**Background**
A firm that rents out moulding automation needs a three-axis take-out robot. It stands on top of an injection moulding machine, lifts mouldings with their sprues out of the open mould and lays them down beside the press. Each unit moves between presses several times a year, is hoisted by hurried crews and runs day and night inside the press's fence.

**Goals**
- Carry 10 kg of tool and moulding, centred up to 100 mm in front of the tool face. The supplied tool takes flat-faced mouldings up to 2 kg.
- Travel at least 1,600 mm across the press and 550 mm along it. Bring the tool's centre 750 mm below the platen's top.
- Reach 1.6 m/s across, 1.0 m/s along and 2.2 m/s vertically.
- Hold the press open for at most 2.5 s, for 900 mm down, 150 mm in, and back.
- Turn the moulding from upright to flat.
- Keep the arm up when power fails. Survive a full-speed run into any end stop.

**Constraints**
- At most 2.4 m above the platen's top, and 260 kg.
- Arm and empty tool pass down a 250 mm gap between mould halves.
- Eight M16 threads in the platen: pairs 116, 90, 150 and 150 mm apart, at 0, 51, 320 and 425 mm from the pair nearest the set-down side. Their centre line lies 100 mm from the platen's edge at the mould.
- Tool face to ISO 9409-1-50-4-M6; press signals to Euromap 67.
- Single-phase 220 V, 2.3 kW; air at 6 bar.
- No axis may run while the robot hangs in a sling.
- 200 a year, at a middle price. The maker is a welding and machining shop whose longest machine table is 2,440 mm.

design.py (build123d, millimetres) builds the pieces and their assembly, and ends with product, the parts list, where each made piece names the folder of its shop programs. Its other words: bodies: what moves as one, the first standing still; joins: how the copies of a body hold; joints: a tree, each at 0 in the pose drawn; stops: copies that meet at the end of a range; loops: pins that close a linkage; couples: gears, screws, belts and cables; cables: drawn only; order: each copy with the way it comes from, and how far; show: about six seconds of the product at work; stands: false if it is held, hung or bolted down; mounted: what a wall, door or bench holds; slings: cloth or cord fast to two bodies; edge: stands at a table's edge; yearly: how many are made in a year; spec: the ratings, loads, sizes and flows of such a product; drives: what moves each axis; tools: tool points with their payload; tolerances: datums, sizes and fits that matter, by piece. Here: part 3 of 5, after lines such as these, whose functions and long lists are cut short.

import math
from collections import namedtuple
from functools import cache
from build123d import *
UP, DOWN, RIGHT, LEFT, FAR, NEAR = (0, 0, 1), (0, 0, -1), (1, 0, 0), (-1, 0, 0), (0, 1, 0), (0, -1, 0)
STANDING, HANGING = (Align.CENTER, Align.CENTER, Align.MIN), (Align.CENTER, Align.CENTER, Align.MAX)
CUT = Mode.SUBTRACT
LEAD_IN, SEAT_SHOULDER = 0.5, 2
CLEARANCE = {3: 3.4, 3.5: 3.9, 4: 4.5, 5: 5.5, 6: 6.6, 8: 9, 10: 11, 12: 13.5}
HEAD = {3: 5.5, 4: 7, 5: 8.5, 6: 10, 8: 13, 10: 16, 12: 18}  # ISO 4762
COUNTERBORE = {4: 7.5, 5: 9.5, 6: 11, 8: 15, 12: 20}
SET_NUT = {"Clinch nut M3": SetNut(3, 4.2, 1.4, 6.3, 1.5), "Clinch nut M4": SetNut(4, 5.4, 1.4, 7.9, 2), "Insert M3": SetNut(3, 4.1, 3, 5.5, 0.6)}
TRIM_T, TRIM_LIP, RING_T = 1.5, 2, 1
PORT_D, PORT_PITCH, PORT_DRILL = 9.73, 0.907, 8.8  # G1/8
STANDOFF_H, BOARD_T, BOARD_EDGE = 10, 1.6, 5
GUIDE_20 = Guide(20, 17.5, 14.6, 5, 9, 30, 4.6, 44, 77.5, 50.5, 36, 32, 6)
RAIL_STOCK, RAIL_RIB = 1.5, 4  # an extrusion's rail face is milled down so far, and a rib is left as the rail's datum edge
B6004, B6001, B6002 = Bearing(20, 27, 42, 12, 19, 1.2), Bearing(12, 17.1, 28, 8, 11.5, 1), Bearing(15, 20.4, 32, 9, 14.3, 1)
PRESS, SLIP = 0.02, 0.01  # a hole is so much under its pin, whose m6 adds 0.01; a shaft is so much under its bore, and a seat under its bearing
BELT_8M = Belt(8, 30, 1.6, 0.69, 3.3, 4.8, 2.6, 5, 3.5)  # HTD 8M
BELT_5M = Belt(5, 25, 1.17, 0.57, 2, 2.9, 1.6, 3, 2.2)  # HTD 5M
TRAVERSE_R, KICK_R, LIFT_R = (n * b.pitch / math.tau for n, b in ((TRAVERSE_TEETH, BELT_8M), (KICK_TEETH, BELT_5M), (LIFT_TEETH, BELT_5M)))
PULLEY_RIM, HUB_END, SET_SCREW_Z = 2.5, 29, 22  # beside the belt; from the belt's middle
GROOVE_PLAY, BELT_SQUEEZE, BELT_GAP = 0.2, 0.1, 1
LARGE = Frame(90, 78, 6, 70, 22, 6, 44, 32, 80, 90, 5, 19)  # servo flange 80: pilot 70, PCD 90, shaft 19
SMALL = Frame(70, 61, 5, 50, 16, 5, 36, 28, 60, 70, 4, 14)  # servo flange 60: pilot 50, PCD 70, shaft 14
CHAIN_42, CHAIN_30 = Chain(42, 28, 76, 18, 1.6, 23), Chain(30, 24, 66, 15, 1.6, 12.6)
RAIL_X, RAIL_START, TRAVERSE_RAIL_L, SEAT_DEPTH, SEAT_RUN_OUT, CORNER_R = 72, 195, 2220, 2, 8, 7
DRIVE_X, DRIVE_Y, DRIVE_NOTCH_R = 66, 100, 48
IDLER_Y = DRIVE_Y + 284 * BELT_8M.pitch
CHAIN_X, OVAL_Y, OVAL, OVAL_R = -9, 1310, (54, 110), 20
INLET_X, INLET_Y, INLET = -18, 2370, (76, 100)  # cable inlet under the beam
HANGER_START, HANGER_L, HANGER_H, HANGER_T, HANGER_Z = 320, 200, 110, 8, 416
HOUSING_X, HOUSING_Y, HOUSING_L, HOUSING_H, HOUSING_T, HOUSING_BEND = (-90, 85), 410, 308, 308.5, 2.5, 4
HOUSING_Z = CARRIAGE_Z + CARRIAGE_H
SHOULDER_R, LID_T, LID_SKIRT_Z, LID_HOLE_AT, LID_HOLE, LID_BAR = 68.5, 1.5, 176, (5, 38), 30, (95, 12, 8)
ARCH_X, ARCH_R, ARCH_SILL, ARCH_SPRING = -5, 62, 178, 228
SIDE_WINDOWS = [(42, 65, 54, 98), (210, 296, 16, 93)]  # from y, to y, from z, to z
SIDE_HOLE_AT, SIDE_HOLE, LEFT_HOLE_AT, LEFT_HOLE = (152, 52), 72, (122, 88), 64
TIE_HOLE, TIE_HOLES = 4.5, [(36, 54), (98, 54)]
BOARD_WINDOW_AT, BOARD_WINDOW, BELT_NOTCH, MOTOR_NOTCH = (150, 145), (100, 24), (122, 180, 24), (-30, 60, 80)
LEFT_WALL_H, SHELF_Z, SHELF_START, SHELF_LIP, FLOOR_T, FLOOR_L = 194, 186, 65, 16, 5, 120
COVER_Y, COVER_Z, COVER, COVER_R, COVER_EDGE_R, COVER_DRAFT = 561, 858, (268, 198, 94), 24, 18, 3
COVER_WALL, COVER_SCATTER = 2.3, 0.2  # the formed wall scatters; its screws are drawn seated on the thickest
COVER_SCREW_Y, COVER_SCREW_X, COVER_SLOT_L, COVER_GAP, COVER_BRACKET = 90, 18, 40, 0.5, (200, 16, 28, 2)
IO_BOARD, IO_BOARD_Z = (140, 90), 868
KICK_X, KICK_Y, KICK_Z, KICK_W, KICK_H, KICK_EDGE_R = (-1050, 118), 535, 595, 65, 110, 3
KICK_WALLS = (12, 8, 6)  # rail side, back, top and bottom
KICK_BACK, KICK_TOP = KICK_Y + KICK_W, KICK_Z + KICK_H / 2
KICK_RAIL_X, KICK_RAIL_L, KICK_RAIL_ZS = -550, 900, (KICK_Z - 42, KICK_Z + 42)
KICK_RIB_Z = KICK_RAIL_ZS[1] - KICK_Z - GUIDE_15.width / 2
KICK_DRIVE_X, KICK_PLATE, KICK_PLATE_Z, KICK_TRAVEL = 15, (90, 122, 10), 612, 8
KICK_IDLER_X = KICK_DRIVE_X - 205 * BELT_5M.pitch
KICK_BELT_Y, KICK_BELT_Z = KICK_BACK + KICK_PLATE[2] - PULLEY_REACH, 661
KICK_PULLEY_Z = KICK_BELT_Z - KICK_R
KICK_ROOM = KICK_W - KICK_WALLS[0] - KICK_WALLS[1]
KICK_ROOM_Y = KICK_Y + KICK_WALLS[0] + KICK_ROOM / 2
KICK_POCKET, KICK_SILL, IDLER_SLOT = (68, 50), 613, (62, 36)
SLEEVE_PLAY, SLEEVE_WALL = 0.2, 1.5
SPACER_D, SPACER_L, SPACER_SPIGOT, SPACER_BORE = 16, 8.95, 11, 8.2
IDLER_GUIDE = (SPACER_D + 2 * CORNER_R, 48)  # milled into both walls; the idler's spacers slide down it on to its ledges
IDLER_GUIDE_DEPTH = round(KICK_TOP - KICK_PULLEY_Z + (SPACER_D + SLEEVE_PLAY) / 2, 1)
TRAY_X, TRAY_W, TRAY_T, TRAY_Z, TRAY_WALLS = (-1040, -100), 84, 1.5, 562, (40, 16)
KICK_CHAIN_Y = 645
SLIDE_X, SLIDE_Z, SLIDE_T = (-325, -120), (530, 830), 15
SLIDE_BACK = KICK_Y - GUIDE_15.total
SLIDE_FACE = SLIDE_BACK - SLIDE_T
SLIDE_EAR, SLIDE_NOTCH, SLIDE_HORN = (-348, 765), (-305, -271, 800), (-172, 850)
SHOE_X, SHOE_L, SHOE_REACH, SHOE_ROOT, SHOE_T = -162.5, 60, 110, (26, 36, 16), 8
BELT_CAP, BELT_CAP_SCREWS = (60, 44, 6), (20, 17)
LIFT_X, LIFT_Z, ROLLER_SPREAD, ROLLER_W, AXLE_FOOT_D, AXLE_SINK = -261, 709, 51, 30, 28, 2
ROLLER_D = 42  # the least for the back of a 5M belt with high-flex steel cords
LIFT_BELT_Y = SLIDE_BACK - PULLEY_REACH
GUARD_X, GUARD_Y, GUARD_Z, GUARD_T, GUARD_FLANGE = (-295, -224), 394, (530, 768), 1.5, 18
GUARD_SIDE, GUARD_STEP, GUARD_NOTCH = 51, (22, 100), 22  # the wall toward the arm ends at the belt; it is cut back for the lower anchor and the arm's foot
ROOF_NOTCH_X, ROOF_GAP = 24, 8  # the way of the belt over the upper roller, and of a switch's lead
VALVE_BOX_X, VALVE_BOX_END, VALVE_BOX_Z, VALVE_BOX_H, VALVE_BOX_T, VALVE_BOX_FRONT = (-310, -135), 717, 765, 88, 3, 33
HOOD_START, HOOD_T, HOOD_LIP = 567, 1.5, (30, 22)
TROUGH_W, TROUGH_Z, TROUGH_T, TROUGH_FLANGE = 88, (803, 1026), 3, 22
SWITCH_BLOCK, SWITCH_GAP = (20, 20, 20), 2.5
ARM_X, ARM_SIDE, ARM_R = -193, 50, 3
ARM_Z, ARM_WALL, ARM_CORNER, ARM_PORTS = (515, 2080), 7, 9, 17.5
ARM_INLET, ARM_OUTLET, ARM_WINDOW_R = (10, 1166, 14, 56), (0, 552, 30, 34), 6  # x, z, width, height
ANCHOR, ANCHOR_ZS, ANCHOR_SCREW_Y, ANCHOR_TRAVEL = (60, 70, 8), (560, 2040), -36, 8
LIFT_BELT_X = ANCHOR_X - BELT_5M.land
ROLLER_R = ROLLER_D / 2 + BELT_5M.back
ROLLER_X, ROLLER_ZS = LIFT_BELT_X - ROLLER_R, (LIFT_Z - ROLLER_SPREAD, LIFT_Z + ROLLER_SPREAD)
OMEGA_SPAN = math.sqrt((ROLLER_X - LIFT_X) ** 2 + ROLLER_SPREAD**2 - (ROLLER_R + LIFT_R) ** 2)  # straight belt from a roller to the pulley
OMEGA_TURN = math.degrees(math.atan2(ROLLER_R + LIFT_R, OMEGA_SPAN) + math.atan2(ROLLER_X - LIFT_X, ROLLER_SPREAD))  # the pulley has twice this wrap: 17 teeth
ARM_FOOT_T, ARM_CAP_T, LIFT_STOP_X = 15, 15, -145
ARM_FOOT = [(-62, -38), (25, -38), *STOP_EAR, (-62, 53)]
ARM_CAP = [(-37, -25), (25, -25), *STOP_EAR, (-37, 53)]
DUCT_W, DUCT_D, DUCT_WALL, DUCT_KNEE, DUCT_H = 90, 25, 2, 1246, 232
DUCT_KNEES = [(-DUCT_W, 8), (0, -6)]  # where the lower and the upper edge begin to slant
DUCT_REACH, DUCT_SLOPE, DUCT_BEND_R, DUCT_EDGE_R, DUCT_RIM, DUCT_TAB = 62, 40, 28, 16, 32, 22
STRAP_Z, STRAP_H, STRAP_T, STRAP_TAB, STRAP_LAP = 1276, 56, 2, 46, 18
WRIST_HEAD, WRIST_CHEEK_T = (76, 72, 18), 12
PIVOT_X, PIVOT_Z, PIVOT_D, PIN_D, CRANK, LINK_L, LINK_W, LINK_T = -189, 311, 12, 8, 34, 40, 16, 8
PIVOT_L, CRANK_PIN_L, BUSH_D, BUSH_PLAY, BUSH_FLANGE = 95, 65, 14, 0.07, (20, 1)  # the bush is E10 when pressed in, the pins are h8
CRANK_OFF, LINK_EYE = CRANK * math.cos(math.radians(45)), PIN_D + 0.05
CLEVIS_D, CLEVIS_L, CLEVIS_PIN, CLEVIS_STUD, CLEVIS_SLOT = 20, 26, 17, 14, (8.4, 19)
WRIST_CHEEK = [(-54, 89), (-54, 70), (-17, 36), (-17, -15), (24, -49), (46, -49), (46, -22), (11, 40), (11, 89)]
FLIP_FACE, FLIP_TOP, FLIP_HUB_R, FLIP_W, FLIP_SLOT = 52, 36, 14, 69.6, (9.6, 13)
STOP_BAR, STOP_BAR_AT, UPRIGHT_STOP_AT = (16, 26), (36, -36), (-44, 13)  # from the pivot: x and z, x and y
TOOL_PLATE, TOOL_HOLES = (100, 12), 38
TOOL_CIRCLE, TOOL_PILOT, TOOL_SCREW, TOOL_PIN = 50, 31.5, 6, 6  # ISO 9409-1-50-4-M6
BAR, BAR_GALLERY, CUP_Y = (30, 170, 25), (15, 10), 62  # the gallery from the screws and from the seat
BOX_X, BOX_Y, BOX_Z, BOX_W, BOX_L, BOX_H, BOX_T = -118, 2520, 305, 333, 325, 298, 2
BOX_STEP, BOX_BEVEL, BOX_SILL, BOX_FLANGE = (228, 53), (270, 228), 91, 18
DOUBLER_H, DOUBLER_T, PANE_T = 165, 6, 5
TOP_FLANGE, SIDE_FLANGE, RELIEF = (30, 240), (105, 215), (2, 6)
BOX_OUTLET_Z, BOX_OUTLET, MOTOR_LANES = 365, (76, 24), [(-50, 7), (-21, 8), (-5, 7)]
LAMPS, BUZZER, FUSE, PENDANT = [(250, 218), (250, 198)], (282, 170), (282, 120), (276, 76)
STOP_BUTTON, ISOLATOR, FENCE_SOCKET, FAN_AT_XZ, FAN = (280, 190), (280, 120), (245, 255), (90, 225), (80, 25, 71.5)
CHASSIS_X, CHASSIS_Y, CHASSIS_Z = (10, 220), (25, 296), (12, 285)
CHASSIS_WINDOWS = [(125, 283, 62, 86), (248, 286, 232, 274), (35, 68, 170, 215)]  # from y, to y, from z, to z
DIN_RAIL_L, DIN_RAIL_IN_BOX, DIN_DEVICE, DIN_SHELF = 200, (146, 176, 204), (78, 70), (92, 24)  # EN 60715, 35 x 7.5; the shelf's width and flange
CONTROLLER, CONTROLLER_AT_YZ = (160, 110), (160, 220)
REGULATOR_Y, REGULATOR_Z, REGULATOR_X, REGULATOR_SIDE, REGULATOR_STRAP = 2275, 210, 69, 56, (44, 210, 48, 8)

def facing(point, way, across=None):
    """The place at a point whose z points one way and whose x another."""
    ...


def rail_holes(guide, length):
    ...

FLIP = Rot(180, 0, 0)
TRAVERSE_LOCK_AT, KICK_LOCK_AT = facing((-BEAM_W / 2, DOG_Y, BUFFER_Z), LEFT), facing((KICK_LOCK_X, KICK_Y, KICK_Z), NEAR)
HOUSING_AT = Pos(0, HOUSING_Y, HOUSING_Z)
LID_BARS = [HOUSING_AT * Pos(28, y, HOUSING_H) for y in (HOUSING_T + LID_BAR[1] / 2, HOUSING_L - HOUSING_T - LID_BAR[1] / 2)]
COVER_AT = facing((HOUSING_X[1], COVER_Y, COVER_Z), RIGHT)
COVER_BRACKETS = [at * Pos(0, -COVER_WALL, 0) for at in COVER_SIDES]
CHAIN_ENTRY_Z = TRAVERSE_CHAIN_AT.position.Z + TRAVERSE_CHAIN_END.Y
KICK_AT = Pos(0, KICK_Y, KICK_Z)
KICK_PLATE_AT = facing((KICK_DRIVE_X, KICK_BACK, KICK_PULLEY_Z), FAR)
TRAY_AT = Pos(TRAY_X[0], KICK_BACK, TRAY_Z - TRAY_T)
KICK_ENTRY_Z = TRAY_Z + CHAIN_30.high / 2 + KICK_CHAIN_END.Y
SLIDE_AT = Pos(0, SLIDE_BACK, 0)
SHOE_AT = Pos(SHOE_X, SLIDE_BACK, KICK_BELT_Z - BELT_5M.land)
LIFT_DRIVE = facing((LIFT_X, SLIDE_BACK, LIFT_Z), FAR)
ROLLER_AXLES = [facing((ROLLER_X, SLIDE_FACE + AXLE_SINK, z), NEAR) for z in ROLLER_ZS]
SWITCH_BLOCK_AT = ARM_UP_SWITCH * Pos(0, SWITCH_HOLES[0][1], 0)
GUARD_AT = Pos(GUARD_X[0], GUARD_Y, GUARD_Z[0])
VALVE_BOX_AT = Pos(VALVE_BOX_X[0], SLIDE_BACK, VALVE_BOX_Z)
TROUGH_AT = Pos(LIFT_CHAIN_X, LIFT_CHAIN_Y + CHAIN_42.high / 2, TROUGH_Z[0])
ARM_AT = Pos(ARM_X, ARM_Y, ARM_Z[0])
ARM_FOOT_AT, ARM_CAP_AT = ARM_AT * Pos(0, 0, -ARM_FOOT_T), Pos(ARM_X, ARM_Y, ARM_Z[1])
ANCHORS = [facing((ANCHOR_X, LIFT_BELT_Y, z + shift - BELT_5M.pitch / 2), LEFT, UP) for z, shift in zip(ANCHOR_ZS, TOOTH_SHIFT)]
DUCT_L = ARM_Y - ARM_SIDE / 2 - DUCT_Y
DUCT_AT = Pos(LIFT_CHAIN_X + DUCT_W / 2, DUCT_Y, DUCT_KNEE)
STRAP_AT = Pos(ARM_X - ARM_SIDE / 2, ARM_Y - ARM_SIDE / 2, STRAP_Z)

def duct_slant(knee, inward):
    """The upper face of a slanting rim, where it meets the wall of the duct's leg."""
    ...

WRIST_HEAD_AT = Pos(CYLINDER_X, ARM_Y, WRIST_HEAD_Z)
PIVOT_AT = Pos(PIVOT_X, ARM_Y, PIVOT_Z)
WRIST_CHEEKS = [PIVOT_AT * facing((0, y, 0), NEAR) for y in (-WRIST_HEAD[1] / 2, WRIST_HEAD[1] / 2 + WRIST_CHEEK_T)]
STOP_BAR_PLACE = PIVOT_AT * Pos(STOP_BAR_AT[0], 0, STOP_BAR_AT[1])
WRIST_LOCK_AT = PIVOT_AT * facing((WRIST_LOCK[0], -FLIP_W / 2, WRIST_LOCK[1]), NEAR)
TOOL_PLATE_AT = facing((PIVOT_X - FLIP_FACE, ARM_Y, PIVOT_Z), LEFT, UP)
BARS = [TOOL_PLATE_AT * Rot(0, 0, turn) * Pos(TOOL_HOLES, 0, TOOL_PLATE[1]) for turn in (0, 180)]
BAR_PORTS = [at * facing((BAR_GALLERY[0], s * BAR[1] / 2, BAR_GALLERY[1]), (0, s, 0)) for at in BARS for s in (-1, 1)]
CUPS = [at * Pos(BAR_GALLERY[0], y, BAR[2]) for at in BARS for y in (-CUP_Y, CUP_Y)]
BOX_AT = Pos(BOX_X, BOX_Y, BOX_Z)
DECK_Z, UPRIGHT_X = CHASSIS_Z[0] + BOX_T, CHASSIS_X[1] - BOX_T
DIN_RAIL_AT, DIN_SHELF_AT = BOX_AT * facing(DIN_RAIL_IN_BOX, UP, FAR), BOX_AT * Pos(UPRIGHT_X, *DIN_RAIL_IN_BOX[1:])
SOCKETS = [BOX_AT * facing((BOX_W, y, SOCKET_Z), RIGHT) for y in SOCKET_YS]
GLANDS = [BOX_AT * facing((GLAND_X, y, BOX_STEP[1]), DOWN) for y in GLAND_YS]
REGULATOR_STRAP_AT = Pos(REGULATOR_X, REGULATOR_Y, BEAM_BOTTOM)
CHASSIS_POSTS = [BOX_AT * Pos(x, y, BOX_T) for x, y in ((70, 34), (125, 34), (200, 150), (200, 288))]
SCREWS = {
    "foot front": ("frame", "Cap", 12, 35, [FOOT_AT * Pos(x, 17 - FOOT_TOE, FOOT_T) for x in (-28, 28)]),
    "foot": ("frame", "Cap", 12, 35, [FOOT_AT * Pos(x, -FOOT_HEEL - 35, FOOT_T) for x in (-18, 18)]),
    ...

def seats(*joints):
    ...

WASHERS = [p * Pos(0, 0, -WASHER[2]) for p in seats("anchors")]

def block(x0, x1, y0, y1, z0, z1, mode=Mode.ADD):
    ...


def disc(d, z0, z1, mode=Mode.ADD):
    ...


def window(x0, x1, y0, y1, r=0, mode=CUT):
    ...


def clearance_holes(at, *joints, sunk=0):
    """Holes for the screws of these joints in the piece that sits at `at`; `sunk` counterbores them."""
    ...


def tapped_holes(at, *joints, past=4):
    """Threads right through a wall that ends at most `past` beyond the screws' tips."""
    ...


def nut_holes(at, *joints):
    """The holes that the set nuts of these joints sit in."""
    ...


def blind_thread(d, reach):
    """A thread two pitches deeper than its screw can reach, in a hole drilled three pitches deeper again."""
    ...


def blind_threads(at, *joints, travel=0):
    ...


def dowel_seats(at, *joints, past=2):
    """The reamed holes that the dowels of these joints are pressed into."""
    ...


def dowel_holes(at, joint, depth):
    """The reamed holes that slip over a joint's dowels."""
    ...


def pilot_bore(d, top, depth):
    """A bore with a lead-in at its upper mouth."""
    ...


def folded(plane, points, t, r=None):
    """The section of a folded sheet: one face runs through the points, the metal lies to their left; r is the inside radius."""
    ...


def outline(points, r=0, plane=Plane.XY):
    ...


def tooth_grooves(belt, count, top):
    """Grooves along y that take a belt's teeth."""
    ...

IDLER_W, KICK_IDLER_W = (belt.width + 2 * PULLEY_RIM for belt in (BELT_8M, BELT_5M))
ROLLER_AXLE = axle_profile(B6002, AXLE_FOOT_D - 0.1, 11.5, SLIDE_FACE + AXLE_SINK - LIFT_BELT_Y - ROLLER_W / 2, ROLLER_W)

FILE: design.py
# ================================================================ housing
def make_housing():
    """Near wall, right wall and far wall, folded from one blank."""
    left, right = HOUSING_X
    with BuildPart() as housing:
        extrude(folded(Plane.XY, [(left, 0), (right, 0), (right, HOUSING_L), (left, HOUSING_L)], HOUSING_T, HOUSING_BEND), amount=HOUSING_H)
        fillet(housing.edges().filter_by(Axis.Y).group_by(Axis.Z)[-1].group_by(Axis.X)[0], SHOULDER_R)
        with BuildSketch(Plane.XZ):
            with Locations((ARCH_X, ARCH_SPRING)):
                Circle(ARCH_R)
            window(left, right, 0, ARCH_SPRING)
            window(ARCH_X - ARCH_R, ARCH_X + ARCH_R, ARCH_SILL, ARCH_SPRING, mode=Mode.ADD)
            with Locations((CHAIN_X, CHAIN_ENTRY_Z - HOUSING_Z)):
                RectangleRounded(CHAIN_42.wide - 10, CHAIN_42.high - 8, 4)
        extrude(amount=-HOUSING_T, mode=CUT)
        with BuildSketch(Plane.YZ.offset(right)):
            for opening in SIDE_WINDOWS:
                window(*opening, 3, Mode.ADD)
            with Locations(BOARD_WINDOW_AT):
                RectangleRounded(*BOARD_WINDOW, 3)
            with Locations(SIDE_HOLE_AT):
                Circle(SIDE_HOLE / 2)
            with Locations(*TIE_HOLES):
                Circle(TIE_HOLE / 2)
        extrude(amount=-HOUSING_T, mode=CUT)
        with BuildSketch(Plane.XZ.offset(-HOUSING_L)):
            window(*MOTOR_NOTCH[:2], -10, MOTOR_NOTCH[2], 5, Mode.ADD)
        extrude(amount=HOUSING_T, mode=CUT)
        clearance_holes(HOUSING_AT, "chain to housing")
        nut_holes(HOUSING_AT, "io posts")
    return housing.part


def make_housing_side():
    with BuildPart() as side:
        with BuildSketch(Plane.YZ):
            window(HOUSING_T, HOUSING_L - HOUSING_T, 0, LEFT_WALL_H, mode=Mode.ADD)
            window(*BELT_NOTCH[:2], -10, BELT_NOTCH[2], 3)
            with Locations(LEFT_HOLE_AT):
                Circle(LEFT_HOLE / 2, mode=CUT)
        extrude(amount=HOUSING_T)
    return side.part


def make_housing_floor():
    with BuildPart() as floor:
        with BuildSketch() as plan:
            window(HOUSING_X[0] + HOUSING_T, HOUSING_X[1] - HOUSING_T, HOUSING_T, FLOOR_L, mode=Mode.ADD)
            fillet(plan.vertices().sort_by_distance((HOUSING_X[1], 0))[0], HOUSING_BEND + 1)
            window(-50, 50, 25, 95, 10)
        extrude(amount=FLOOR_T)
        clearance_holes(HOUSING_AT, "housing")
    return floor.part


def make_housing_shelf():
    left, right = HOUSING_X[0] + HOUSING_T, HOUSING_X[1] - HOUSING_T
    with BuildPart() as shelf:
        section = [(HOUSING_L - 2 * HOUSING_BEND - SHELF_START, 0), (0, 0), (0, -SHELF_LIP)]
        extrude(folded(Plane.YZ.offset(left), section, HOUSING_T), amount=right - left)
        with Locations((left + 14, 18), (-20, 18)):
            disc(5.5, -HOUSING_T, 0, CUT)
    return shelf.part


def make_lid_bar():
    with BuildPart() as bar:
        Box(*LID_BAR, align=HANGING)
        tapped_holes(LID_BARS[0], "housing lid")
    return bar.part


def make_housing_lid():
    left, right = HOUSING_X
    with BuildPart() as lid:
        extrude(folded(Plane.XZ, [(left, LID_SKIRT_Z), (left, HOUSING_H), (right, HOUSING_H)], LID_T, SHOULDER_R), amount=-HOUSING_L)
        with Locations(LID_HOLE_AT):
            disc(LID_HOLE, HOUSING_H, HOUSING_H + LID_T, CUT)
        clearance_holes(HOUSING_AT, "housing lid")
    return lid.part


def cover_form(inset=0):
    """The yellow cover's outside, or with inset the tool that it is drawn over."""
    with BuildPart() as form:
        with BuildSketch():
            RectangleRounded(COVER[0] - 2 * inset, COVER[1] - 2 * inset, COVER_R - inset)
        extrude(amount=COVER[2] - inset, taper=COVER_DRAFT)
        fillet(form.edges().group_by(Axis.Z)[-1], COVER_EDGE_R - inset)
    return form.part


def make_cover():
    with BuildPart() as cover:
        add(cover_form())
        add(cover_form(COVER_WALL), mode=CUT)
        split(bisect_by=Plane.XY.offset(COVER_GAP))  # the trimmed rim stands off the housing
        with BuildSketch(Plane.XZ.offset(-COVER[1] / 2)):
            with Locations(*[(x, COVER_SCREW_X + COVER_SLOT_L / 2) for x in (-COVER_SCREW_Y, COVER_SCREW_Y)]):
                SlotCenterToCenter(COVER_SLOT_L, CLEARANCE[4], rotation=90)
        extrude(amount=10, mode=CUT)
        clearance_holes(COVER_AT, "cover bottom")
    return cover.part


def make_cover_bracket():
    length, foot, leg, t = COVER_BRACKET
    with BuildPart() as bracket:
        section = [(-foot, 0), (0, 0), Vector(0, leg).rotate(Axis.Z, COVER_DRAFT)]
        extrude(folded(Plane.YZ, section, t), amount=length / 2, both=True)
        nut_holes(COVER_BRACKETS[0], "cover top")
    return bracket.part


# ================================================================ kick axis
def make_kick_beam():
    with BuildPart() as beam:
        with BuildSketch(Plane.YZ.offset(KICK_X[0])):
            window(0, KICK_W, -KICK_H / 2, KICK_H / 2, KICK_EDGE_R, Mode.ADD)
            with Locations((KICK_ROOM_Y - KICK_Y, 0)):
                RectangleRounded(KICK_ROOM, KICK_H - 2 * KICK_WALLS[2], 1, mode=CUT)
        extrude(amount=KICK_X[1] - KICK_X[0])
        for s in (-1, 1):  # the rails' datum ribs
            block(KICK_X[0], KICK_RAIL_X + KICK_RAIL_L / 2, -RAIL_STOCK, 0, s * KICK_RIB_Z, s * (KICK_RIB_Z - RAIL_RIB))
        with BuildSketch(Plane.XY.offset(KICK_H / 2)):  # the belt dives in over the idler
            with Locations((KICK_IDLER_X, KICK_ROOM_Y - KICK_Y)):
                RectangleRounded(*IDLER_SLOT, CORNER_R)
        extrude(amount=-KICK_WALLS[2], mode=CUT)
        with BuildSketch(Plane.XY.offset(KICK_H / 2)):  # the drive pulley drops in here
            window(KICK_DRIVE_X - KICK_POCKET[0] / 2, KICK_DRIVE_X + KICK_POCKET[0] / 2, KICK_W - KICK_POCKET[1], KICK_W + 10, CORNER_R, Mode.ADD)
        extrude(amount=KICK_SILL - KICK_TOP, mode=CUT)
        with BuildSketch(Plane.XY.offset(KICK_H / 2)):
            with Locations((KICK_IDLER_X, KICK_ROOM_Y - KICK_Y)):
                RectangleRounded(*IDLER_GUIDE, CORNER_R)
        extrude(amount=-IDLER_GUIDE_DEPTH, mode=CUT)
        with Locations(facing((KICK_IDLER_X, 0, KICK_PULLEY_Z - KICK_Z), FAR)):  # the idler's screw
            disc(8, 0, KICK_WALLS[0], CUT)
            disc(SPACER_BORE, KICK_W - KICK_WALLS[1], KICK_W, CUT)
        with Locations(KICK_AT.inverse() * KICK_LOCK_AT):
            disc(8, -KICK_WALLS[0], 0, CUT)
        dowel_holes(KICK_AT, "kick beam", KICK_WALLS[0])
        tapped_holes(KICK_AT, "kick beam", "kick rails", "kick plate", "kick jack", "kick stop", "tray", "kick switch")
        clearance_holes(KICK_AT, "kick caps")
    return beam.part

def make_kick_motor_plate():
    with BuildPart() as plate:
        with BuildSketch():
            with Locations((0, KICK_PULLEY_Z - KICK_PLATE_Z)):
                RectangleRounded(*KICK_PLATE[:2], 5)
            with Locations(*[Pos(0, 0, -KICK_PLATE[2]) * KICK_PLATE_AT.inverse() * p for p in seats("kick plate")]):
                SlotCenterToCenter(KICK_TRAVEL, CLEARANCE[6], mode=CUT)
        extrude(amount=KICK_PLATE[2])
        pilot_bore(SMALL.pilot, KICK_PLATE[2], KICK_PLATE[2])
        tapped_holes(KICK_PLATE_AT, "kick reducer")
    return plate.part


def make_chain_tray():
    with BuildPart() as tray:
        extrude(folded(Plane.YZ, [(0, TRAY_WALLS[0]), (0, 0), (TRAY_W, 0), (TRAY_W, TRAY_WALLS[1])], TRAY_T), amount=TRAY_X[1] - TRAY_X[0])
        clearance_holes(TRAY_AT, "tray", "kick chain")
    return tray.part


# ================================================================ slide
def make_slide_plate():
    (left, right), (low, high), (notch_left, notch_right, notch_z) = SLIDE_X, SLIDE_Z, SLIDE_NOTCH
    corners = [(left, low), (right, low), (right, SLIDE_HORN[1]), SLIDE_HORN, (SLIDE_HORN[0], high), (notch_right, high), (notch_right, notch_z),
               (notch_left, notch_z), (notch_left, high), (SLIDE_EAR[0], high), SLIDE_EAR, (left, SLIDE_EAR[1])]
    with BuildPart() as plate:
        extrude(outline(corners, CORNER_R, Plane.XZ), amount=SLIDE_T)
        with Locations(SLIDE_AT.inverse() * LIFT_DRIVE):
            pilot_bore(LARGE.pilot, 0, SLIDE_T)
        with Locations(*[SLIDE_AT.inverse() * at for at in ROLLER_AXLES]):
            disc(AXLE_FOOT_D, 0, AXLE_SINK, CUT)
        with Locations(SLIDE_AT.inverse() * KICK_LOCK_AT):
            disc(CLEARANCE[8], 0, KICK_Y - SLIDE_FACE, CUT)
        dowel_holes(SLIDE_AT, "lift stops", SLIDE_T)
        clearance_holes(SLIDE_AT, "kick blocks", "lift blocks", "shoe", "roller axles", sunk=SLIDE_T)
        tapped_holes(SLIDE_AT, "kick dogs", "lift stops", "lift reducer", "guard", "valve box", "trough", "arm up switch", past=10)
    return plate.part


def make_belt_shoe():
    step, root, high = SHOE_ROOT
    with BuildPart() as shoe:
        block(-SHOE_L / 2, SHOE_L / 2, 0, root, -SHOE_T / 2, high - SHOE_T / 2)
        block(-SHOE_L / 2, SHOE_L / 2, step, SHOE_REACH, -SHOE_T, 0)
        extrude(Pos(0, KICK_BELT_Y - SLIDE_BACK) * tooth_grooves(BELT_5M, SHOE_L // BELT_5M.pitch, 0), amount=-BELT_5M.depth - GROOVE_PLAY, mode=CUT)
        tapped_holes(SHOE_AT, "kick belt")
        blind_threads(SHOE_AT, "shoe")
    return shoe.part


def make_roller_axle():
    with BuildPart() as axle:
        revolve(outline(ROLLER_AXLE, plane=Plane.XZ), Axis.Z)
        blind_threads(ROLLER_AXLES[0], "roller axles")
    return axle.part


def bearing_seats(bearing, width):
    """A seat with a lead-in at each end of a wheel, and a shoulder between them."""
    disc(bearing.outside - 2 * SEAT_SHOULDER, -width / 2, width / 2, CUT)
    with Locations(Location(), FLIP):
        pilot_bore(bearing.outside - SLIP, width / 2, bearing.width)


def make_roller():
    with BuildPart() as roller:
        Cylinder(ROLLER_D / 2, ROLLER_W)
        chamfer(roller.edges().filter_by(GeomType.CIRCLE), LEAD_IN)
        bearing_seats(B6002, ROLLER_W)
    return roller.part


def sleeve(bearing, length):
    """A distance sleeve that bears on a bearing's inner ring only."""
    with BuildPart() as tube:
        Cylinder(bearing.bore / 2 + SLEEVE_WALL, length)
        Cylinder((bearing.bore + SLEEVE_PLAY) / 2, length, mode=CUT)
    return tube.part


SPIGOT_R = (B6001.bore + SLIP) / 2
SPACER = [(SPACER_BORE / 2, -SPACER_L), (SPACER_D / 2, -SPACER_L), (SPACER_D / 2, 0), (SPIGOT_R, 0), (SPIGOT_R, SPACER_SPIGOT - LEAD_IN), (SPIGOT_R - LEAD_IN, SPACER_SPIGOT), (SPACER_BORE / 2, SPACER_SPIGOT)]


def make_idler_spacer():  # its spigot is pressed through the bearing and centres the sleeve
    with BuildPart() as spacer:
        revolve(outline(SPACER, plane=Plane.XZ), Axis.Z)
    return spacer.part


def make_traverse_sleeve():
    return sleeve(B6004, IDLER_W - 2 * B6004.width)


def make_kick_sleeve():
    return sleeve(B6001, KICK_IDLER_W - 2 * B6001.width)


def make_roller_sleeve():
    return sleeve(B6002, ROLLER_W - 2 * B6002.width)


def make_pulley_guard():
    """Three walls and a flange; the arm and the slide shut the rest of the box."""
    w, deep, high, t = GUARD_X[1] - GUARD_X[0], SLIDE_FACE - GUARD_Y, GUARD_Z[1] - GUARD_Z[0], GUARD_T
    with BuildPart() as guard:
        extrude(folded(Plane.XY, [(-GUARD_FLANGE, deep - t), (0, deep - t), (0, 0), (w, 0), (w, GUARD_SIDE)], t), amount=high - t)
        block(w - 2 * t, w + t, GUARD_STEP[0], deep, 0, GUARD_STEP[1], CUT)
        block(w - 2 * t, w + t, 3 * t, deep, 0, GUARD_NOTCH, CUT)
        clearance_holes(GUARD_AT, "guard")
    return guard.part


def make_guard_roof():
    w, deep = GUARD_X[1] - GUARD_X[0], SLIDE_FACE - GUARD_Y - ROOF_GAP
    with BuildPart() as roof:
        extrude(outline([(0, 0), (w, 0), (w, GUARD_SIDE), (ROOF_NOTCH_X, GUARD_SIDE), (ROOF_NOTCH_X, deep), (0, deep)], 2 * GUARD_T), amount=-GUARD_T)
    return roof.part


def make_valve_tray():
    w, start, length, t = VALVE_BOX_X[1] - VALVE_BOX_X[0], HOOD_START - SLIDE_BACK, VALVE_BOX_END - SLIDE_BACK, VALVE_BOX_T
    with BuildPart() as tray:
        extrude(folded(Plane.XZ.offset(-start), [(0, VALVE_BOX_H), (0, 0), (w, 0), (w, VALVE_BOX_H)], t), amount=start - length)
        extrude(folded(Plane.YZ.offset(4 * t), [(0, VALVE_BOX_FRONT), (0, 0), (start + t, 0)], t), amount=w - 8 * t)
        with BuildSketch(Plane.YZ):
            with Locations((KICK_CHAIN_Y - SLIDE_BACK, KICK_ENTRY_Z - VALVE_BOX_Z)):
                RectangleRounded(CHAIN_30.wide - 10, CHAIN_30.high - 8, 4)
        extrude(amount=t, mode=CUT)
        with BuildSketch():  # the motor's plugs lie under this opening
            window(30, 82, 125, length + 10, 5, Mode.ADD)
        extrude(amount=t, mode=CUT)
        clearance_holes(VALVE_BOX_AT, "valve box", "chain to slide")
        nut_holes(VALVE_BOX_AT, "terminal", "hood left", "hood right")
    return tray.part


def make_valve_hood():
    w, start, end, top, t = VALVE_BOX_X[1] - VALVE_BOX_X[0], HOOD_START - SLIDE_BACK, VALVE_BOX_END - SLIDE_BACK, VALVE_BOX_H, HOOD_T
    with BuildPart() as hood:
        extrude(folded(Plane.YZ, [(start + HOOD_LIP[0] + 2, top), (end + 2, top), (end + 2, 0)], t), amount=w)
        block(3 * t, w - 3 * t, start, end - 3 * t, top, top + t)
        extrude(folded(Plane.XZ.offset(-start), [(0, top - HOOD_LIP[1]), (0, top), (w, top), (w, top - HOOD_LIP[1])], t), amount=-HOOD_LIP[0])
        clearance_holes(VALVE_BOX_AT * Pos(0, 0, t), "hood left", "hood right")
    return hood.part


def make_chain_trough():  # a channel whose foot is a hat section on the slide's back
    half, t, back = TROUGH_W / 2, TROUGH_T, SLIDE_BACK - TROUGH_AT.position.Y + TROUGH_T
    with BuildPart() as trough:
        hat = [(half + TROUGH_FLANGE, back), (half, back), (half, t), (-half, t), (-half, back), (-half - TROUGH_FLANGE, back)]
        extrude(folded(Plane.XY, hat, t), amount=TROUGH_Z[1] - TROUGH_Z[0])
        block(-TROUGH_W, TROUGH_W, back - t, back + 2 * t + 1, SLIDE_Z[1] - TROUGH_Z[0], TROUGH_Z[1] - TROUGH_Z[0], CUT)
        clearance_holes(TROUGH_AT, "trough", "lift chain")
    return trough.part


def make_switch_block():
    with BuildPart() as spacer:
        Box(*SWITCH_BLOCK, align=HANGING)
        clearance_holes(SWITCH_BLOCK_AT, "arm up switch")
    return spacer.part


# ================================================================ arm
def make_arm():
    with BuildPart() as arm:
        with BuildSketch():
            RectangleRounded(ARM_SIDE, ARM_SIDE, ARM_R)
            window(GUIDE_20.width / 2, GUIDE_20.width / 2 + RAIL_RIB, 0, ARM_SIDE / 2 + RAIL_STOCK, mode=Mode.ADD)  # the rail's datum rib
        extrude(amount=ARM_Z[1] - ARM_Z[0])
        with BuildSketch() as void:
            Rectangle(ARM_SIDE - 2 * ARM_WALL, ARM_SIDE - 2 * ARM_WALL)
            chamfer(void.vertices(), ARM_CORNER)
        extrude(amount=ARM_Z[1] - ARM_Z[0], mode=CUT)
        with BuildSketch(Plane.XZ):
            for x, z, w, h in (ARM_INLET, ARM_OUTLET):
                with Locations((x, z - ARM_Z[0])):
                    RectangleRounded(w, h, ARM_WINDOW_R)
        extrude(amount=ARM_SIDE, mode=CUT)
        tapped_holes(ARM_AT, "lift rail", "anchors", "duct", "strap", past=8)
        blind_threads(ARM_AT, "arm cap", "arm foot")
        dowel_seats(ARM_AT, "lower anchor", past=8)
    return arm.part


def make_arm_cap():
    with BuildPart() as cap:
        extrude(outline(ARM_CAP, ARM_R), amount=ARM_CAP_T)
        clearance_holes(ARM_CAP_AT, "arm cap", "lift tension")
    return cap.part


def make_arm_foot():
    with BuildPart() as foot:
        extrude(outline(ARM_FOOT, ARM_R), amount=ARM_FOOT_T)
        clearance_holes(ARM_FOOT_AT, "arm foot", sunk=ARM_FOOT_T)
        tapped_holes(ARM_FOOT_AT, "cylinder", past=5)
    return foot.part


def make_belt_anchor():  # the lower one, on which the arm hangs, sits on dowels; the upper one is drawn up its slots
    length, w, t = ANCHOR
    with BuildPart() as anchor:
        with BuildSketch():
            window(-length / 2, length / 2, BELT_CAP[1] / 2 - w, BELT_CAP[1] / 2, mode=Mode.ADD)
            with Locations(*[ANCHORS[0].inverse() * p for p in WASHERS[:2]]):
                SlotCenterToCenter(ANCHOR_TRAVEL, CLEARANCE[6], mode=CUT)
        extrude(amount=-t)
        extrude(tooth_grooves(BELT_5M, length // BELT_5M.pitch, 0), amount=-BELT_5M.depth - GROOVE_PLAY, mode=CUT)
        tapped_holes(ANCHORS[1], "lift belt")
        dowel_holes(ANCHORS[0], "lower anchor", t)
        blind_threads(ANCHORS[1], "lift tension", travel=ANCHOR_TRAVEL / 2)
    return anchor.part


def duct_edge(knee, x):
    """An edge of the duct, seen from the front: down to its knee, then slanting on to x."""
    return [(knee[0], DUCT_H), knee, (x, knee[1] - (x - knee[0]) * math.tan(math.radians(DUCT_SLOPE)))]


def make_duct_wall():
    """The duct drops from the chain, slants toward the arm and turns in to it."""
    plan = [(-DUCT_W - 1, 0), (DUCT_REACH, 0), (DUCT_REACH, DUCT_L - 0.5)]
    with BuildPart() as form:
        with BuildSketch(Plane.XZ) as front:
            Polygon(*duct_edge(DUCT_KNEES[0], DUCT_W), *reversed(duct_edge(DUCT_KNEES[1], DUCT_W)), align=None)
            for knee, r in zip(DUCT_KNEES, (DUCT_EDGE_R + DUCT_WALL, DUCT_EDGE_R)):
                fillet(front.vertices().sort_by_distance(knee)[0], r)
        extrude(amount=DUCT_L, both=True)
        extrude(folded(Plane.XY, plan, DUCT_WALL, DUCT_BEND_R), amount=2 * DUCT_H, both=True, mode=Mode.INTERSECT)
    skin = [form.faces().sort_by(Axis.Y)[0], form.faces().filter_by(GeomType.CYLINDER).sort_by(SortBy.AREA)[-1], form.faces().sort_by(Axis.X)[-1]]
    with BuildPart() as wall:
        for face in skin:
            thicken(face, -DUCT_WALL)
        clearance_holes(DUCT_AT, "chain to duct")
    return wall.part


def duct_rim(knee, inward):
    """A strip that is welded along one edge of the duct's wall; `inward` is the side of the edge that it lies on."""
    t, w, stretch = DUCT_WALL, DUCT_D - DUCT_WALL, 1 / math.cos(math.radians(DUCT_SLOPE))
    slant, end = Plane(duct_slant(knee, inward)), DUCT_L - (3 * t if inward > 0 else 0.5)
    start = (knee[0] + DUCT_EDGE_R / 2 - DUCT_REACH + t) * stretch
    with BuildPart() as rim:
        extrude(folded(Plane.XZ.offset(-t), duct_edge(knee, knee[0] + DUCT_EDGE_R / 2 + 1)[::inward], t, DUCT_EDGE_R), amount=-w)
        with BuildSketch(slant) as band:
            Polygon((start, t), (0, t), (0, end), (-DUCT_RIM, end), (-DUCT_RIM, DUCT_D), (start, DUCT_D), align=None)
            fillet(band.vertices().sort_by_distance((0, t))[0], DUCT_BEND_R * stretch)
            fillet(band.vertices().sort_by_distance((-DUCT_RIM, DUCT_D))[0], DUCT_EDGE_R)
        extrude(amount=-t)
    return rim.part


def make_duct_upper_rim():
    return duct_rim(DUCT_KNEES[1], -1)


def make_duct_lower_rim():
    """It ends in a tab on the arm."""
    t = DUCT_WALL
    across = Plane(duct_slant(DUCT_KNEES[0], 1) * Plane.YZ.location)
    with BuildPart() as rim:
        add(duct_rim(DUCT_KNEES[0], 1))
        extrude(folded(across, [(DUCT_L, -DUCT_TAB), (DUCT_L, 0), (DUCT_L - 3 * t, 0)], t), amount=-DUCT_RIM, dir=across.z_dir)
        clearance_holes(DUCT_AT, "duct")
    return rim.part


def make_duct_strap():
    """From the arm's face, slanting past the pulley guard, on to the side of the duct's rim."""
    side, rim = DUCT_AT.position.X - STRAP_AT.position.X, DUCT_D - DUCT_L
    with BuildPart() as strap:
        extrude(folded(Plane.XY, [(STRAP_TAB, 0), (0, 0), (side, rim + STRAP_T), (side, rim - STRAP_LAP)], STRAP_T), amount=STRAP_H / 2, both=True)
        clearance_holes(STRAP_AT, "strap")
    return strap.part


# ================================================================ wrist and tool
def make_wrist_head():
    with BuildPart() as head:
        Box(*WRIST_HEAD, align=STANDING)
        disc(CLEVIS_D + 4, 0, WRIST_HEAD[2], CUT)
        clearance_holes(WRIST_HEAD_AT, "cylinder")
        tapped_holes(WRIST_HEAD_AT, "upright stop")
        blind_threads(WRIST_HEAD_AT, "near cheek", "far cheek")
        dowel_seats(WRIST_HEAD_AT, "cheeks")
    return head.part


def make_wrist_cheek():
    with BuildPart() as cheek:
        extrude(outline(WRIST_CHEEK, 6), amount=WRIST_CHEEK_T)
        pilot_bore(BUSH_D, WRIST_CHEEK_T, WRIST_CHEEK_T)
        with Locations(FLIP):
            pilot_bore(BUSH_D, 0, WRIST_CHEEK_T)
        dowel_holes(WRIST_CHEEKS[0], "cheeks", WRIST_CHEEK_T)
        clearance_holes(WRIST_CHEEKS[0], "near cheek")
        with Locations(WRIST_CHEEKS[0].inverse() * WRIST_LOCK_AT):
            disc(CLEARANCE[8], 0, 2 * WRIST_CHEEK_T, CUT)
    return cheek.part


def make_wrist_stop_bar():
    with BuildPart() as bar:
        Box(STOP_BAR[0], WRIST_HEAD[1], STOP_BAR[1])
        tapped_holes(STOP_BAR_PLACE, "level stop", past=10)
        blind_threads(STOP_BAR_PLACE, "near cheek", "far cheek")
    return bar.part


CLEVIS = [(0, -CLEVIS_L), (CLEVIS_D / 2 - 1, -CLEVIS_L), (CLEVIS_D / 2, 1 - CLEVIS_L), (CLEVIS_D / 2, 0), (3.9, 0), (3.9, 3), (5, 3), (5, CLEVIS_STUD - 1), (4, CLEVIS_STUD), (0, CLEVIS_STUD)]


def make_rod_clevis():  # M10 into the piston rod
    with BuildPart() as clevis:
        revolve(outline(CLEVIS, plane=Plane.XZ), Axis.Z)
        block(-CLEVIS_D, CLEVIS_D, -CLEVIS_SLOT[0] / 2, CLEVIS_SLOT[0] / 2, -CLEVIS_L, CLEVIS_SLOT[1] - CLEVIS_L, CUT)
        with Locations(facing((0, 0, -CLEVIS_PIN), FAR)):
            disc(PIN_D - PRESS, -CLEVIS_D, CLEVIS_D, CUT)
    return clevis.part


def make_wrist_link():
    with BuildPart() as link:
        with BuildSketch():
            SlotCenterToCenter(LINK_L, LINK_W)
            with GridLocations(LINK_L, 1, 2, 1):
                Circle(LINK_EYE / 2, mode=CUT)
        extrude(amount=LINK_T / 2, both=True)
    return link.part


def make_flip_block():
    with BuildPart() as flip:
        with BuildSketch(Plane.XZ):
            Polygon((-FLIP_FACE, -FLIP_HUB_R), (0, -FLIP_HUB_R), Vector(FLIP_HUB_R, 0).rotate(Axis.Z, 45), (FLIP_HUB_R * math.sqrt(2) - FLIP_TOP, FLIP_TOP), (-FLIP_FACE, FLIP_TOP), align=None)
            Circle(FLIP_HUB_R)
            Circle((PIVOT_D + SLIP) / 2, mode=CUT)
            with Locations((-CRANK_OFF, CRANK_OFF)):
                Circle((PIN_D + SLIP) / 2, mode=CUT)
        extrude(amount=FLIP_W / 2, both=True)
        block(-FLIP_FACE, FLIP_HUB_R, -FLIP_SLOT[0] / 2, FLIP_SLOT[0] / 2, FLIP_SLOT[1], FLIP_TOP, CUT)
        blind_threads(PIVOT_AT, "tool plate")
        dowel_seats(PIVOT_AT, "tool plate")
        with Locations(PIVOT_AT.inverse() * WRIST_LOCK_AT):
            blind_thread(8, 12)
        for joint in ("pivot pin", "crank pin"):  # the pins slide in by hand, and set screws hold them
            _, _, d, length, (seat,) = SCREWS[joint]
            with Locations(PIVOT_AT.inverse() * seat):
                disc(d, -length - PIN_D / 2, d, CUT)
    return flip.part


def make_tool_plate():  # a flange to ISO 9409-1-50-4-M6, with places for the suction bars round it
    with BuildPart() as plate:
        with BuildSketch():
            RectangleRounded(TOOL_PLATE[0], TOOL_PLATE[0], 6)
        extrude(amount=TOOL_PLATE[1])
        clearance_holes(TOOL_PLATE_AT, "tool plate", sunk=TOOL_PLATE[1])
        tapped_holes(TOOL_PLATE_AT, "suction bars")
        pilot_bore(TOOL_PILOT, TOOL_PLATE[1], TOOL_PLATE[1])
        with PolarLocations(TOOL_CIRCLE / 2, 4, 45):
            disc(TOOL_SCREW, 0, TOOL_PLATE[1], CUT)
        with Locations((TOOL_CIRCLE / 2, 0)):
            disc(TOOL_PIN + SLIP, 0, TOOL_PLATE[1], CUT)
        for joint in ("tool plate", "suction bars"):
            dowel_holes(TOOL_PLATE_AT, joint, TOOL_PLATE[1])
    return plate.part


def make_suction_bar():
    w, length, high = BAR
    with BuildPart() as bar:
        block(-w / 4, 3 * w / 4, -length / 2, length / 2, 0, high)
        with Locations(*[BARS[0].inverse() * p for p in BAR_PORTS[:2]]):
            disc(PORT_DRILL, -length / 2, 0, CUT)
            disc(PORT_D, -9, 0, CUT)
        with Locations(*[BARS[0].inverse() * p for p in CUPS[:2]]):
            disc(PORT_DRILL, BAR_GALLERY[1] - high, 0, CUT)
            disc(PORT_D, -9, 0, CUT)
        clearance_holes(BARS[0], "suction bars")
        dowel_seats(BARS[0], "suction bars")
    return bar.part


# ================================================================ control box
def make_box_tub():
    with BuildPart() as tub:
        section = [(0, BOX_H - 2 * BOX_T), (0, 0), (BOX_STEP[0], 0), BOX_STEP, (BOX_W, BOX_STEP[1]), (BOX_W, BOX_SILL)]
        extrude(folded(Plane.XZ, section, BOX_T), amount=-BOX_L)
        with BuildSketch(Plane.YZ):  # air inlet
            with Locations((BOX_L / 2, 70)):
                with GridLocations(12, 1, 16, 1):
                    SlotOverall(60, 4, rotation=90)
        extrude(amount=BOX_T, mode=CUT)
        for places, d in ((SOCKETS, 16.2), (GLANDS, 25.2)):
            with Locations(*[BOX_AT.inverse() * p for p in places]):
                disc(d, -BOX_T, 0, CUT)
        nut_holes(BOX_AT, "chassis posts")
        clearance_holes(BOX_AT, "earth")
    return tub.part


def box_end(y, inward):
    """An end wall whose outside lies at y, with flanges for lid and window."""
    t, top, side, (gap, deep) = BOX_T, BOX_H - BOX_T, BOX_W - BOX_T, RELIEF
    corners = [(t, t), (BOX_STEP[0] - t, t), (BOX_STEP[0] - t, BOX_STEP[1] + t), (side, BOX_STEP[1] + t), (side, BOX_BEVEL[1] - 1), (BOX_BEVEL[0] - 1, top), (t, top)]
    tip = y + inward * BOX_FLANGE
    with BuildPart() as wall:
        with BuildSketch(Plane.XZ.offset(-y)) as face:
            Polygon(*corners, align=None)
            fillet(face.vertices(), 2 * t)
            window(TOP_FLANGE[0] - gap, TOP_FLANGE[1] + gap, top - deep, BOX_H)
            window(side - deep, BOX_W, SIDE_FLANGE[0] - gap, SIDE_FLANGE[1] + gap)
        extrude(amount=-inward * t)
        extrude(folded(Plane.YZ.offset(TOP_FLANGE[0]), [(tip, top), (y, top), (y, top - deep)][::inward], t), amount=TOP_FLANGE[1] - TOP_FLANGE[0])
        extrude(folded(Plane.XY.offset(SIDE_FLANGE[0]), [(side - deep, y), (side, y), (side, tip)][::inward], t), amount=SIDE_FLANGE[1] - SIDE_FLANGE[0])
        nut_holes(BOX_AT, "box lid", "window")
    return wall.part


def make_box_front():
    with BuildPart() as wall:
        add(box_end(0, 1))
        with BuildSketch(Plane.XZ):
            with Locations(*LAMPS):
                Circle(8.2 / 2)
            with Locations(BUZZER, FUSE, PENDANT):
                Circle(22.3 / 2)  # IEC 60947-5-1 panel hole
            with Locations((INLET_X - BOX_X, BOX_OUTLET_Z - BOX_Z)):
                RectangleRounded(*BOX_OUTLET, 5)
        extrude(amount=-BOX_T, mode=CUT)
        clearance_holes(BOX_AT, "box", "frame earth")
    return wall.part


def make_box_doubler():  # leads the box's weight from its walls to the four screws
    with BuildPart() as doubler:
        with BuildSketch(Plane.XZ.offset(-BOX_T)):
            window(BOX_T, BOX_STEP[0] - BOX_T, BOX_T, DOUBLER_H, 2 * BOX_T, Mode.ADD)
            with Locations((INLET_X - BOX_X, BOX_OUTLET_Z - BOX_Z)):
                RectangleRounded(BOX_OUTLET[0] + 14, BOX_OUTLET[1] + 14, 8, mode=CUT)
        extrude(amount=-DOUBLER_T)
        clearance_holes(BOX_AT, "box", "frame earth")
    return doubler.part


def make_box_back():
    with BuildPart() as wall:
        add(box_end(BOX_L, -1))
        with BuildSketch(Plane.XZ.offset(-BOX_L)):
            with Locations(STOP_BUTTON, ISOLATOR):
                Circle(22.3 / 2)  # IEC 60947-5-1 panel hole
            with Locations(FENCE_SOCKET):
                Circle(16.2 / 2)
            with Locations(FAN_AT_XZ):
                with GridLocations(8, 1, 8, 1):
                    SlotOverall(60, 5, rotation=90)
        extrude(amount=BOX_T, mode=CUT)
        clearance_holes(BOX_AT, "fan")
    return wall.part


def make_box_lid():
    with BuildPart() as lid:
        extrude(folded(Plane.XZ, [(BOX_W, BOX_BEVEL[1]), (BOX_BEVEL[0], BOX_H), (-BOX_T, BOX_H), (-BOX_T, BOX_H - 15)], BOX_T), amount=-BOX_L)
        clearance_holes(BOX_AT, "box lid")
    return lid.part


def make_box_window():
    with BuildPart() as pane:
        block(BOX_W - BOX_T, BOX_W - BOX_T + PANE_T, 0, BOX_L, BOX_SILL + 0.5, BOX_BEVEL[1] - 2)
        clearance_holes(BOX_AT, "window")
    return pane.part


def make_chassis():
    with BuildPart() as chassis:
        section = [(CHASSIS_X[0], CHASSIS_Z[0]), (CHASSIS_X[1], CHASSIS_Z[0]), (CHASSIS_X[1], CHASSIS_Z[1])]
        extrude(folded(Plane.XZ.offset(-CHASSIS_Y[0]), section, BOX_T), amount=CHASSIS_Y[0] - CHASSIS_Y[1])
        with BuildSketch(Plane.YZ.offset(UPRIGHT_X)):
            for opening in CHASSIS_WINDOWS:
                window(*opening, 6, Mode.ADD)
        extrude(amount=BOX_T, mode=CUT)
        clearance_holes(BOX_AT, "chassis", "supply", "chassis earth")
        nut_holes(BOX_AT, "servo drives", "filter and resistor", "din shelf", "controller posts")
    return chassis.part


def make_din_shelf():
    w, flange = DIN_SHELF
    with BuildPart() as shelf:
        extrude(folded(Plane.XZ, [(-w, -BOX_T), (0, -BOX_T), (0, flange)], BOX_T), amount=DIN_RAIL_L / 2, both=True)
        with Locations(DIN_SHELF_AT.inverse() * CHASSIS_POSTS[2]):
            disc(14, 0, BOX_H, CUT)  # the driver's way
        clearance_holes(DIN_SHELF_AT, "din shelf")
        nut_holes(DIN_SHELF_AT, "din rail")
    return shelf.part


def circuit_board(size):
    with BuildPart() as board:
        with BuildSketch():
            Rectangle(*size)
            with GridLocations(size[0] - 2 * BOARD_EDGE, size[1] - 2 * BOARD_EDGE, 2, 2):
                Circle(3.2 / 2, mode=CUT)
        extrude(amount=BOARD_T)
    return board.part


def make_controller_board():
    return circuit_board(CONTROLLER)


def make_io_board():
    return circuit_board(IO_BOARD)


def make_regulator_strap():
    w, drop, foot, t = REGULATOR_STRAP
    with BuildPart() as strap:
        extrude(folded(Plane.XZ, [(0, -drop), (0, 0), (-foot, 0)], t, 1.5 * t), amount=w / 2, both=True)
        clearance_holes(REGULATOR_STRAP_AT, "regulator strap", "regulator")
    return strap.part


# ================================================================ bought: fasteners
def hexagon(flats, z):
    with BuildSketch(Plane.XY.offset(z)) as shape:
        RegularPolygon(flats / 2, 6, major_radius=False)
    return shape.sketch


@cache
def make_screw(kind, d, length):
    """ISO 4762 cap, ISO 7380 button, ISO 4017 hexagon, ISO 4026 set and ISO 7049 tapping screws, and male-female standoffs."""
    key = {3: 2.5, 3.5: 2.5, 4: 3, 5: 4, 6: 5, 8: 6, 10: 8, 12: 10}[d]
    with BuildPart() as screw:
        disc(d, -length, 0)
        chamfer(screw.edges().sort_by(Axis.Z)[0], 1.4 if kind == "Tapping" else min(0.12 * d, 0.6))
        if kind == "Cap":
            disc(HEAD[d], 0, d)
            chamfer(screw.edges().sort_by(Axis.Z)[-1], 0.08 * d)
            extrude(hexagon(key, d), amount=-0.55 * d, mode=CUT)
        elif kind == "Hex":
            extrude(hexagon(HEAD[d], 0), amount=round(0.65 * d))
        elif kind == "Set":
            extrude(hexagon(d / 2, 0), amount=-0.6 * d, mode=CUT)
        elif kind == "Standoff":
            extrude(hexagon(HEAD[d], 0), amount=STANDOFF_H)
            disc(d, 3, STANDOFF_H, CUT)
        else:
            high, crown = (0.8 * d, 0.65 * d) if kind == "Tapping" else (0.55 * d, 0.45 * d)
            revolve(outline([(0, 0), (0.95 * d, 0), (0.95 * d, 0.15 * high), (0.85 * d, 0.45 * high), (crown, high), (0, high)], plane=Plane.XZ), Axis.Z)
            extrude(hexagon(0.6 * d, high), amount=-0.35 * d, mode=CUT)
    return screw.part


def make_nut(d, flats, high):
    with BuildPart() as nut:
        extrude(hexagon(flats, 0), amount=high)
        disc(d, 0, high, CUT)
    return nut.part


def make_dowel(d, length):
    with BuildPart() as pin:
        disc(d, 0, length)
        chamfer(pin.edges().filter_by(GeomType.CIRCLE), d / 10)
    return pin.part


@cache
def make_set_nut(name):
    """A clinch nut or a flanged insert; the knurl and the undercut that the wall flows into are left plain."""
    size = SET_NUT[name]
    with BuildPart() as nut:
        disc(size.hole + PRESS, -size.shank, 0)
        disc(size.body, 0, size.high)
        disc(size.d, -size.shank, size.high, CUT)
    return nut.part


def make_weld_stud():
    with BuildPart() as stud:
        disc(6.5, 0, RING_T)
        disc(5, RING_T, 10)
    return stud.part


def make_bush():
    with BuildPart() as bush:
        disc(BUSH_D + 2 * PRESS, 0, WRIST_CHEEK_T - BUSH_FLANGE[1])
        disc(BUSH_FLANGE[0], -BUSH_FLANGE[1], 0)
        disc(PIVOT_D + BUSH_PLAY, -BUSH_FLANGE[1], WRIST_CHEEK_T, CUT)
    return bush.part


def make_circlip(bearing):
    r = bearing.groove / 2
    with BuildPart() as clip:
        with BuildSketch():
            with Locations((0, 0.3)):
                Circle(r + 1.5 * bearing.clip)
            Circle(r, mode=CUT)
            window(-1.2, 1.2, -2 * r, 0)
        extrude(amount=bearing.clip)
    return clip.part


def make_ring(bore, outside, width):
    with BuildPart() as ring:
        disc(outside, 0, width)
        disc(bore, 0, width, CUT)
    return ring.part


def make_inner_ring(bearing):
    return make_ring(bearing.bore, bearing.split, bearing.width)


def make_outer_ring(bearing):
    return make_ring(bearing.split + 0.1, bearing.outside, bearing.width)


def make_bumper(d, length, stud_d, stud_l):
    with BuildPart() as bumper:
        Cylinder(d / 2, length, align=STANDING)
        fillet(bumper.edges().sort_by(Axis.Z)[-1], 3)
        disc(stud_d, -stud_l, 0)
    return bumper.part


# ================================================================ bought: guides, belts, chains
def rail_section(guide, play):
    w, n, h = guide.width / 2 + play, guide.waist / 2 + play, guide.high
    half = [(w, -play), (w, 0.45 * h), (n, 0.58 * h), (n, 0.68 * h), (w, 0.8 * h), (w, 0.95 * h + play), (w - 0.05 * h, h + play)]
    return outline(half + [(-y, z) for y, z in reversed(half)], plane=Plane.YZ)


@cache
def make_rail(guide, length):
    with BuildPart() as rail:
        extrude(rail_section(guide, 0), amount=length / 2, both=True)
        with Locations(*rail_holes(guide, length)):
            disc(CLEARANCE[guide.screw], -guide.seat, 0, CUT)
            disc(COUNTERBORE[guide.screw], 0, guide.high, CUT)
    return rail.part


@cache
def make_guide_block(guide):
    with BuildPart() as runner:
        block(-guide.steel_l / 2, guide.steel_l / 2, -guide.block_w / 2, guide.block_w / 2, guide.gap, guide.total)
        block(-guide.block_l / 2, guide.block_l / 2, 0.5 - guide.block_w / 2, guide.block_w / 2 - 0.5, guide.gap, guide.total - 1)  # end caps with wipers
        extrude(rail_section(guide, 0.05), amount=guide.block_l, both=True, mode=CUT)
        with GridLocations(guide.along, guide.across, 2, 2):
            disc(guide.screw, guide.total - guide.deep, guide.total, CUT)
    return runner.part


def toothed_belt(belt, runs):
    """A belt that starts along +x with its teeth to the left; a run is (length,) or (radius, degrees to the left)."""
    legs, at, total = [], Location(), 0
    for run in runs:
        length, bend = (run[0], 0) if len(run) == 1 else (run[0] * math.radians(abs(run[1])), math.copysign(run[0], run[1]))
        legs.append((total, length, bend, at))
        at, total = at * (Pos(0, bend) * Rot(0, 0, run[1]) * Pos(0, -bend) if bend else Pos(length, 0)), total + length

    def point(s, left):
        start, _, bend, at = [leg for leg in legs if leg[0] <= s][-1]
        return (at * (Pos(0, bend) * Rot(0, 0, math.degrees((s - start) / bend)) * Pos(0, left - bend) if bend else Pos(s - start, left))).position

    tooth = [(-belt.root / 2, belt.land), (-belt.tip / 2, belt.land + belt.depth), (belt.tip / 2, belt.land + belt.depth), (belt.root / 2, belt.land)]
    teeth = [point((k + 0.5) * belt.pitch + u, v) for k in range(round(total / belt.pitch)) for u, v in tooth]
    back = []
    for start, length, bend, _ in legs:
        a, b, c = (point(start + k * length / 2, -belt.back) for k in range(3))
        back.append(Edge.make_three_point_arc(a, b, c) if bend else Edge.make_line(a, c))
    if at.position.length < 0.001:  # endless
        section = Face(Wire(back), [Wire.make_polygon(teeth)])
    else:
        section = Face(Wire([*back, *Wire.make_polygon([point(0, -belt.back), point(0, belt.land), *teeth, point(total, belt.land), point(total, -belt.back)], close=False).edges()]))
    with BuildPart() as band:
        extrude(Pos(0, 0, -belt.width / 2) * section, amount=belt.width, dir=UP, clean=False)
    return band.part

TRAVERSE_BELT_START = HANGER_START + HANGER_L / 2 + BELT_8M.pitch / 2
LIFT_BELT_START, LIFT_BELT_END = ANCHORS[0].position.Z - ANCHOR[0] / 2, ANCHORS[1].position.Z + ANCHOR[0] / 2
LIFT_BELT_AT = facing((LIFT_BELT_X, LIFT_BELT_Y, LIFT_BELT_START), FAR, UP)


def make_traverse_belt():  # an open belt with one end under each clamp, drawn closed
    return toothed_belt(BELT_8M, [(IDLER_Y - TRAVERSE_BELT_START,), (TRAVERSE_R, 180), (IDLER_Y - DRIVE_Y,), (TRAVERSE_R, 180), (TRAVERSE_BELT_START - DRIVE_Y,)])


def make_kick_belt():  # an open belt whose ends meet under the cap, drawn closed
    return toothed_belt(BELT_5M, [(SHOE_X - KICK_IDLER_X,), (KICK_R, 180), (KICK_DRIVE_X - KICK_IDLER_X,), (KICK_R, 180), (KICK_DRIVE_X - SHOE_X,)])


@cache
def lift_belt():
    """From the lower anchor, round roller, pulley and roller, to the upper anchor."""
    omega = [(ROLLER_R, -OMEGA_TURN), (OMEGA_SPAN,), (LIFT_R, 2 * OMEGA_TURN), (OMEGA_SPAN,), (ROLLER_R, -OMEGA_TURN)]
    return toothed_belt(BELT_5M, [(ROLLER_ZS[0] - LIFT_BELT_START,), *omega, (LIFT_BELT_END - ROLLER_ZS[1],)])


def make_lift_belt(low, high):  # one unbroken belt in three stretches: its loop stays on the slide's wheels, its straight runs go with the arm
    with BuildPart() as stretch:
        add(lift_belt())
        block(low - LIFT_BELT_START, high - LIFT_BELT_START, -4 * LIFT_R, LIFT_R, -BELT_5M.width, BELT_5M.width, Mode.INTERSECT)
    return stretch.part


def toothed_wheel(belt, teeth):
    tip, half = teeth * belt.pitch / math.tau - belt.land, belt.width / 2 + PULLEY_RIM
    with BuildPart() as wheel:
        with BuildSketch():
            Circle(tip)
            with PolarLocations(tip, teeth):
                deep, mouth, floor = belt.depth + GROOVE_PLAY, belt.root / 2 + GROOVE_PLAY, belt.tip / 2 + GROOVE_PLAY
                Polygon((0, mouth), (-deep, floor), (-deep, -floor), (0, -mouth), align=None, mode=CUT)
        extrude(amount=belt.width / 2 + BELT_GAP, both=True)
        for s in (-1, 1):
            disc(2 * (tip + belt.flange), s * (belt.width / 2 + BELT_GAP), s * half)
    return wheel.part


def make_drive_pulley(belt, teeth, frame):
    with BuildPart() as pulley:
        add(toothed_wheel(belt, teeth))
        disc(2 * frame.shaft, belt.width / 2 + PULLEY_RIM, HUB_END)
        pilot_bore(frame.shaft, HUB_END, 2 * HUB_END)
        block(-frame.shaft / 2 - frame.key / 2 + 0.2, 0, -frame.key / 2, frame.key / 2, -HUB_END, HUB_END, CUT)  # DIN 6885
        with Locations(facing((0, 0, SET_SCREW_Z), LEFT)):
            disc(5, 0, frame.shaft, CUT)
    return pulley.part


def make_idler_pulley(belt, teeth, bearing):
    with BuildPart() as pulley:
        add(toothed_wheel(belt, teeth))
        bearing_seats(bearing, belt.width + 2 * PULLEY_RIM)
    return pulley.part
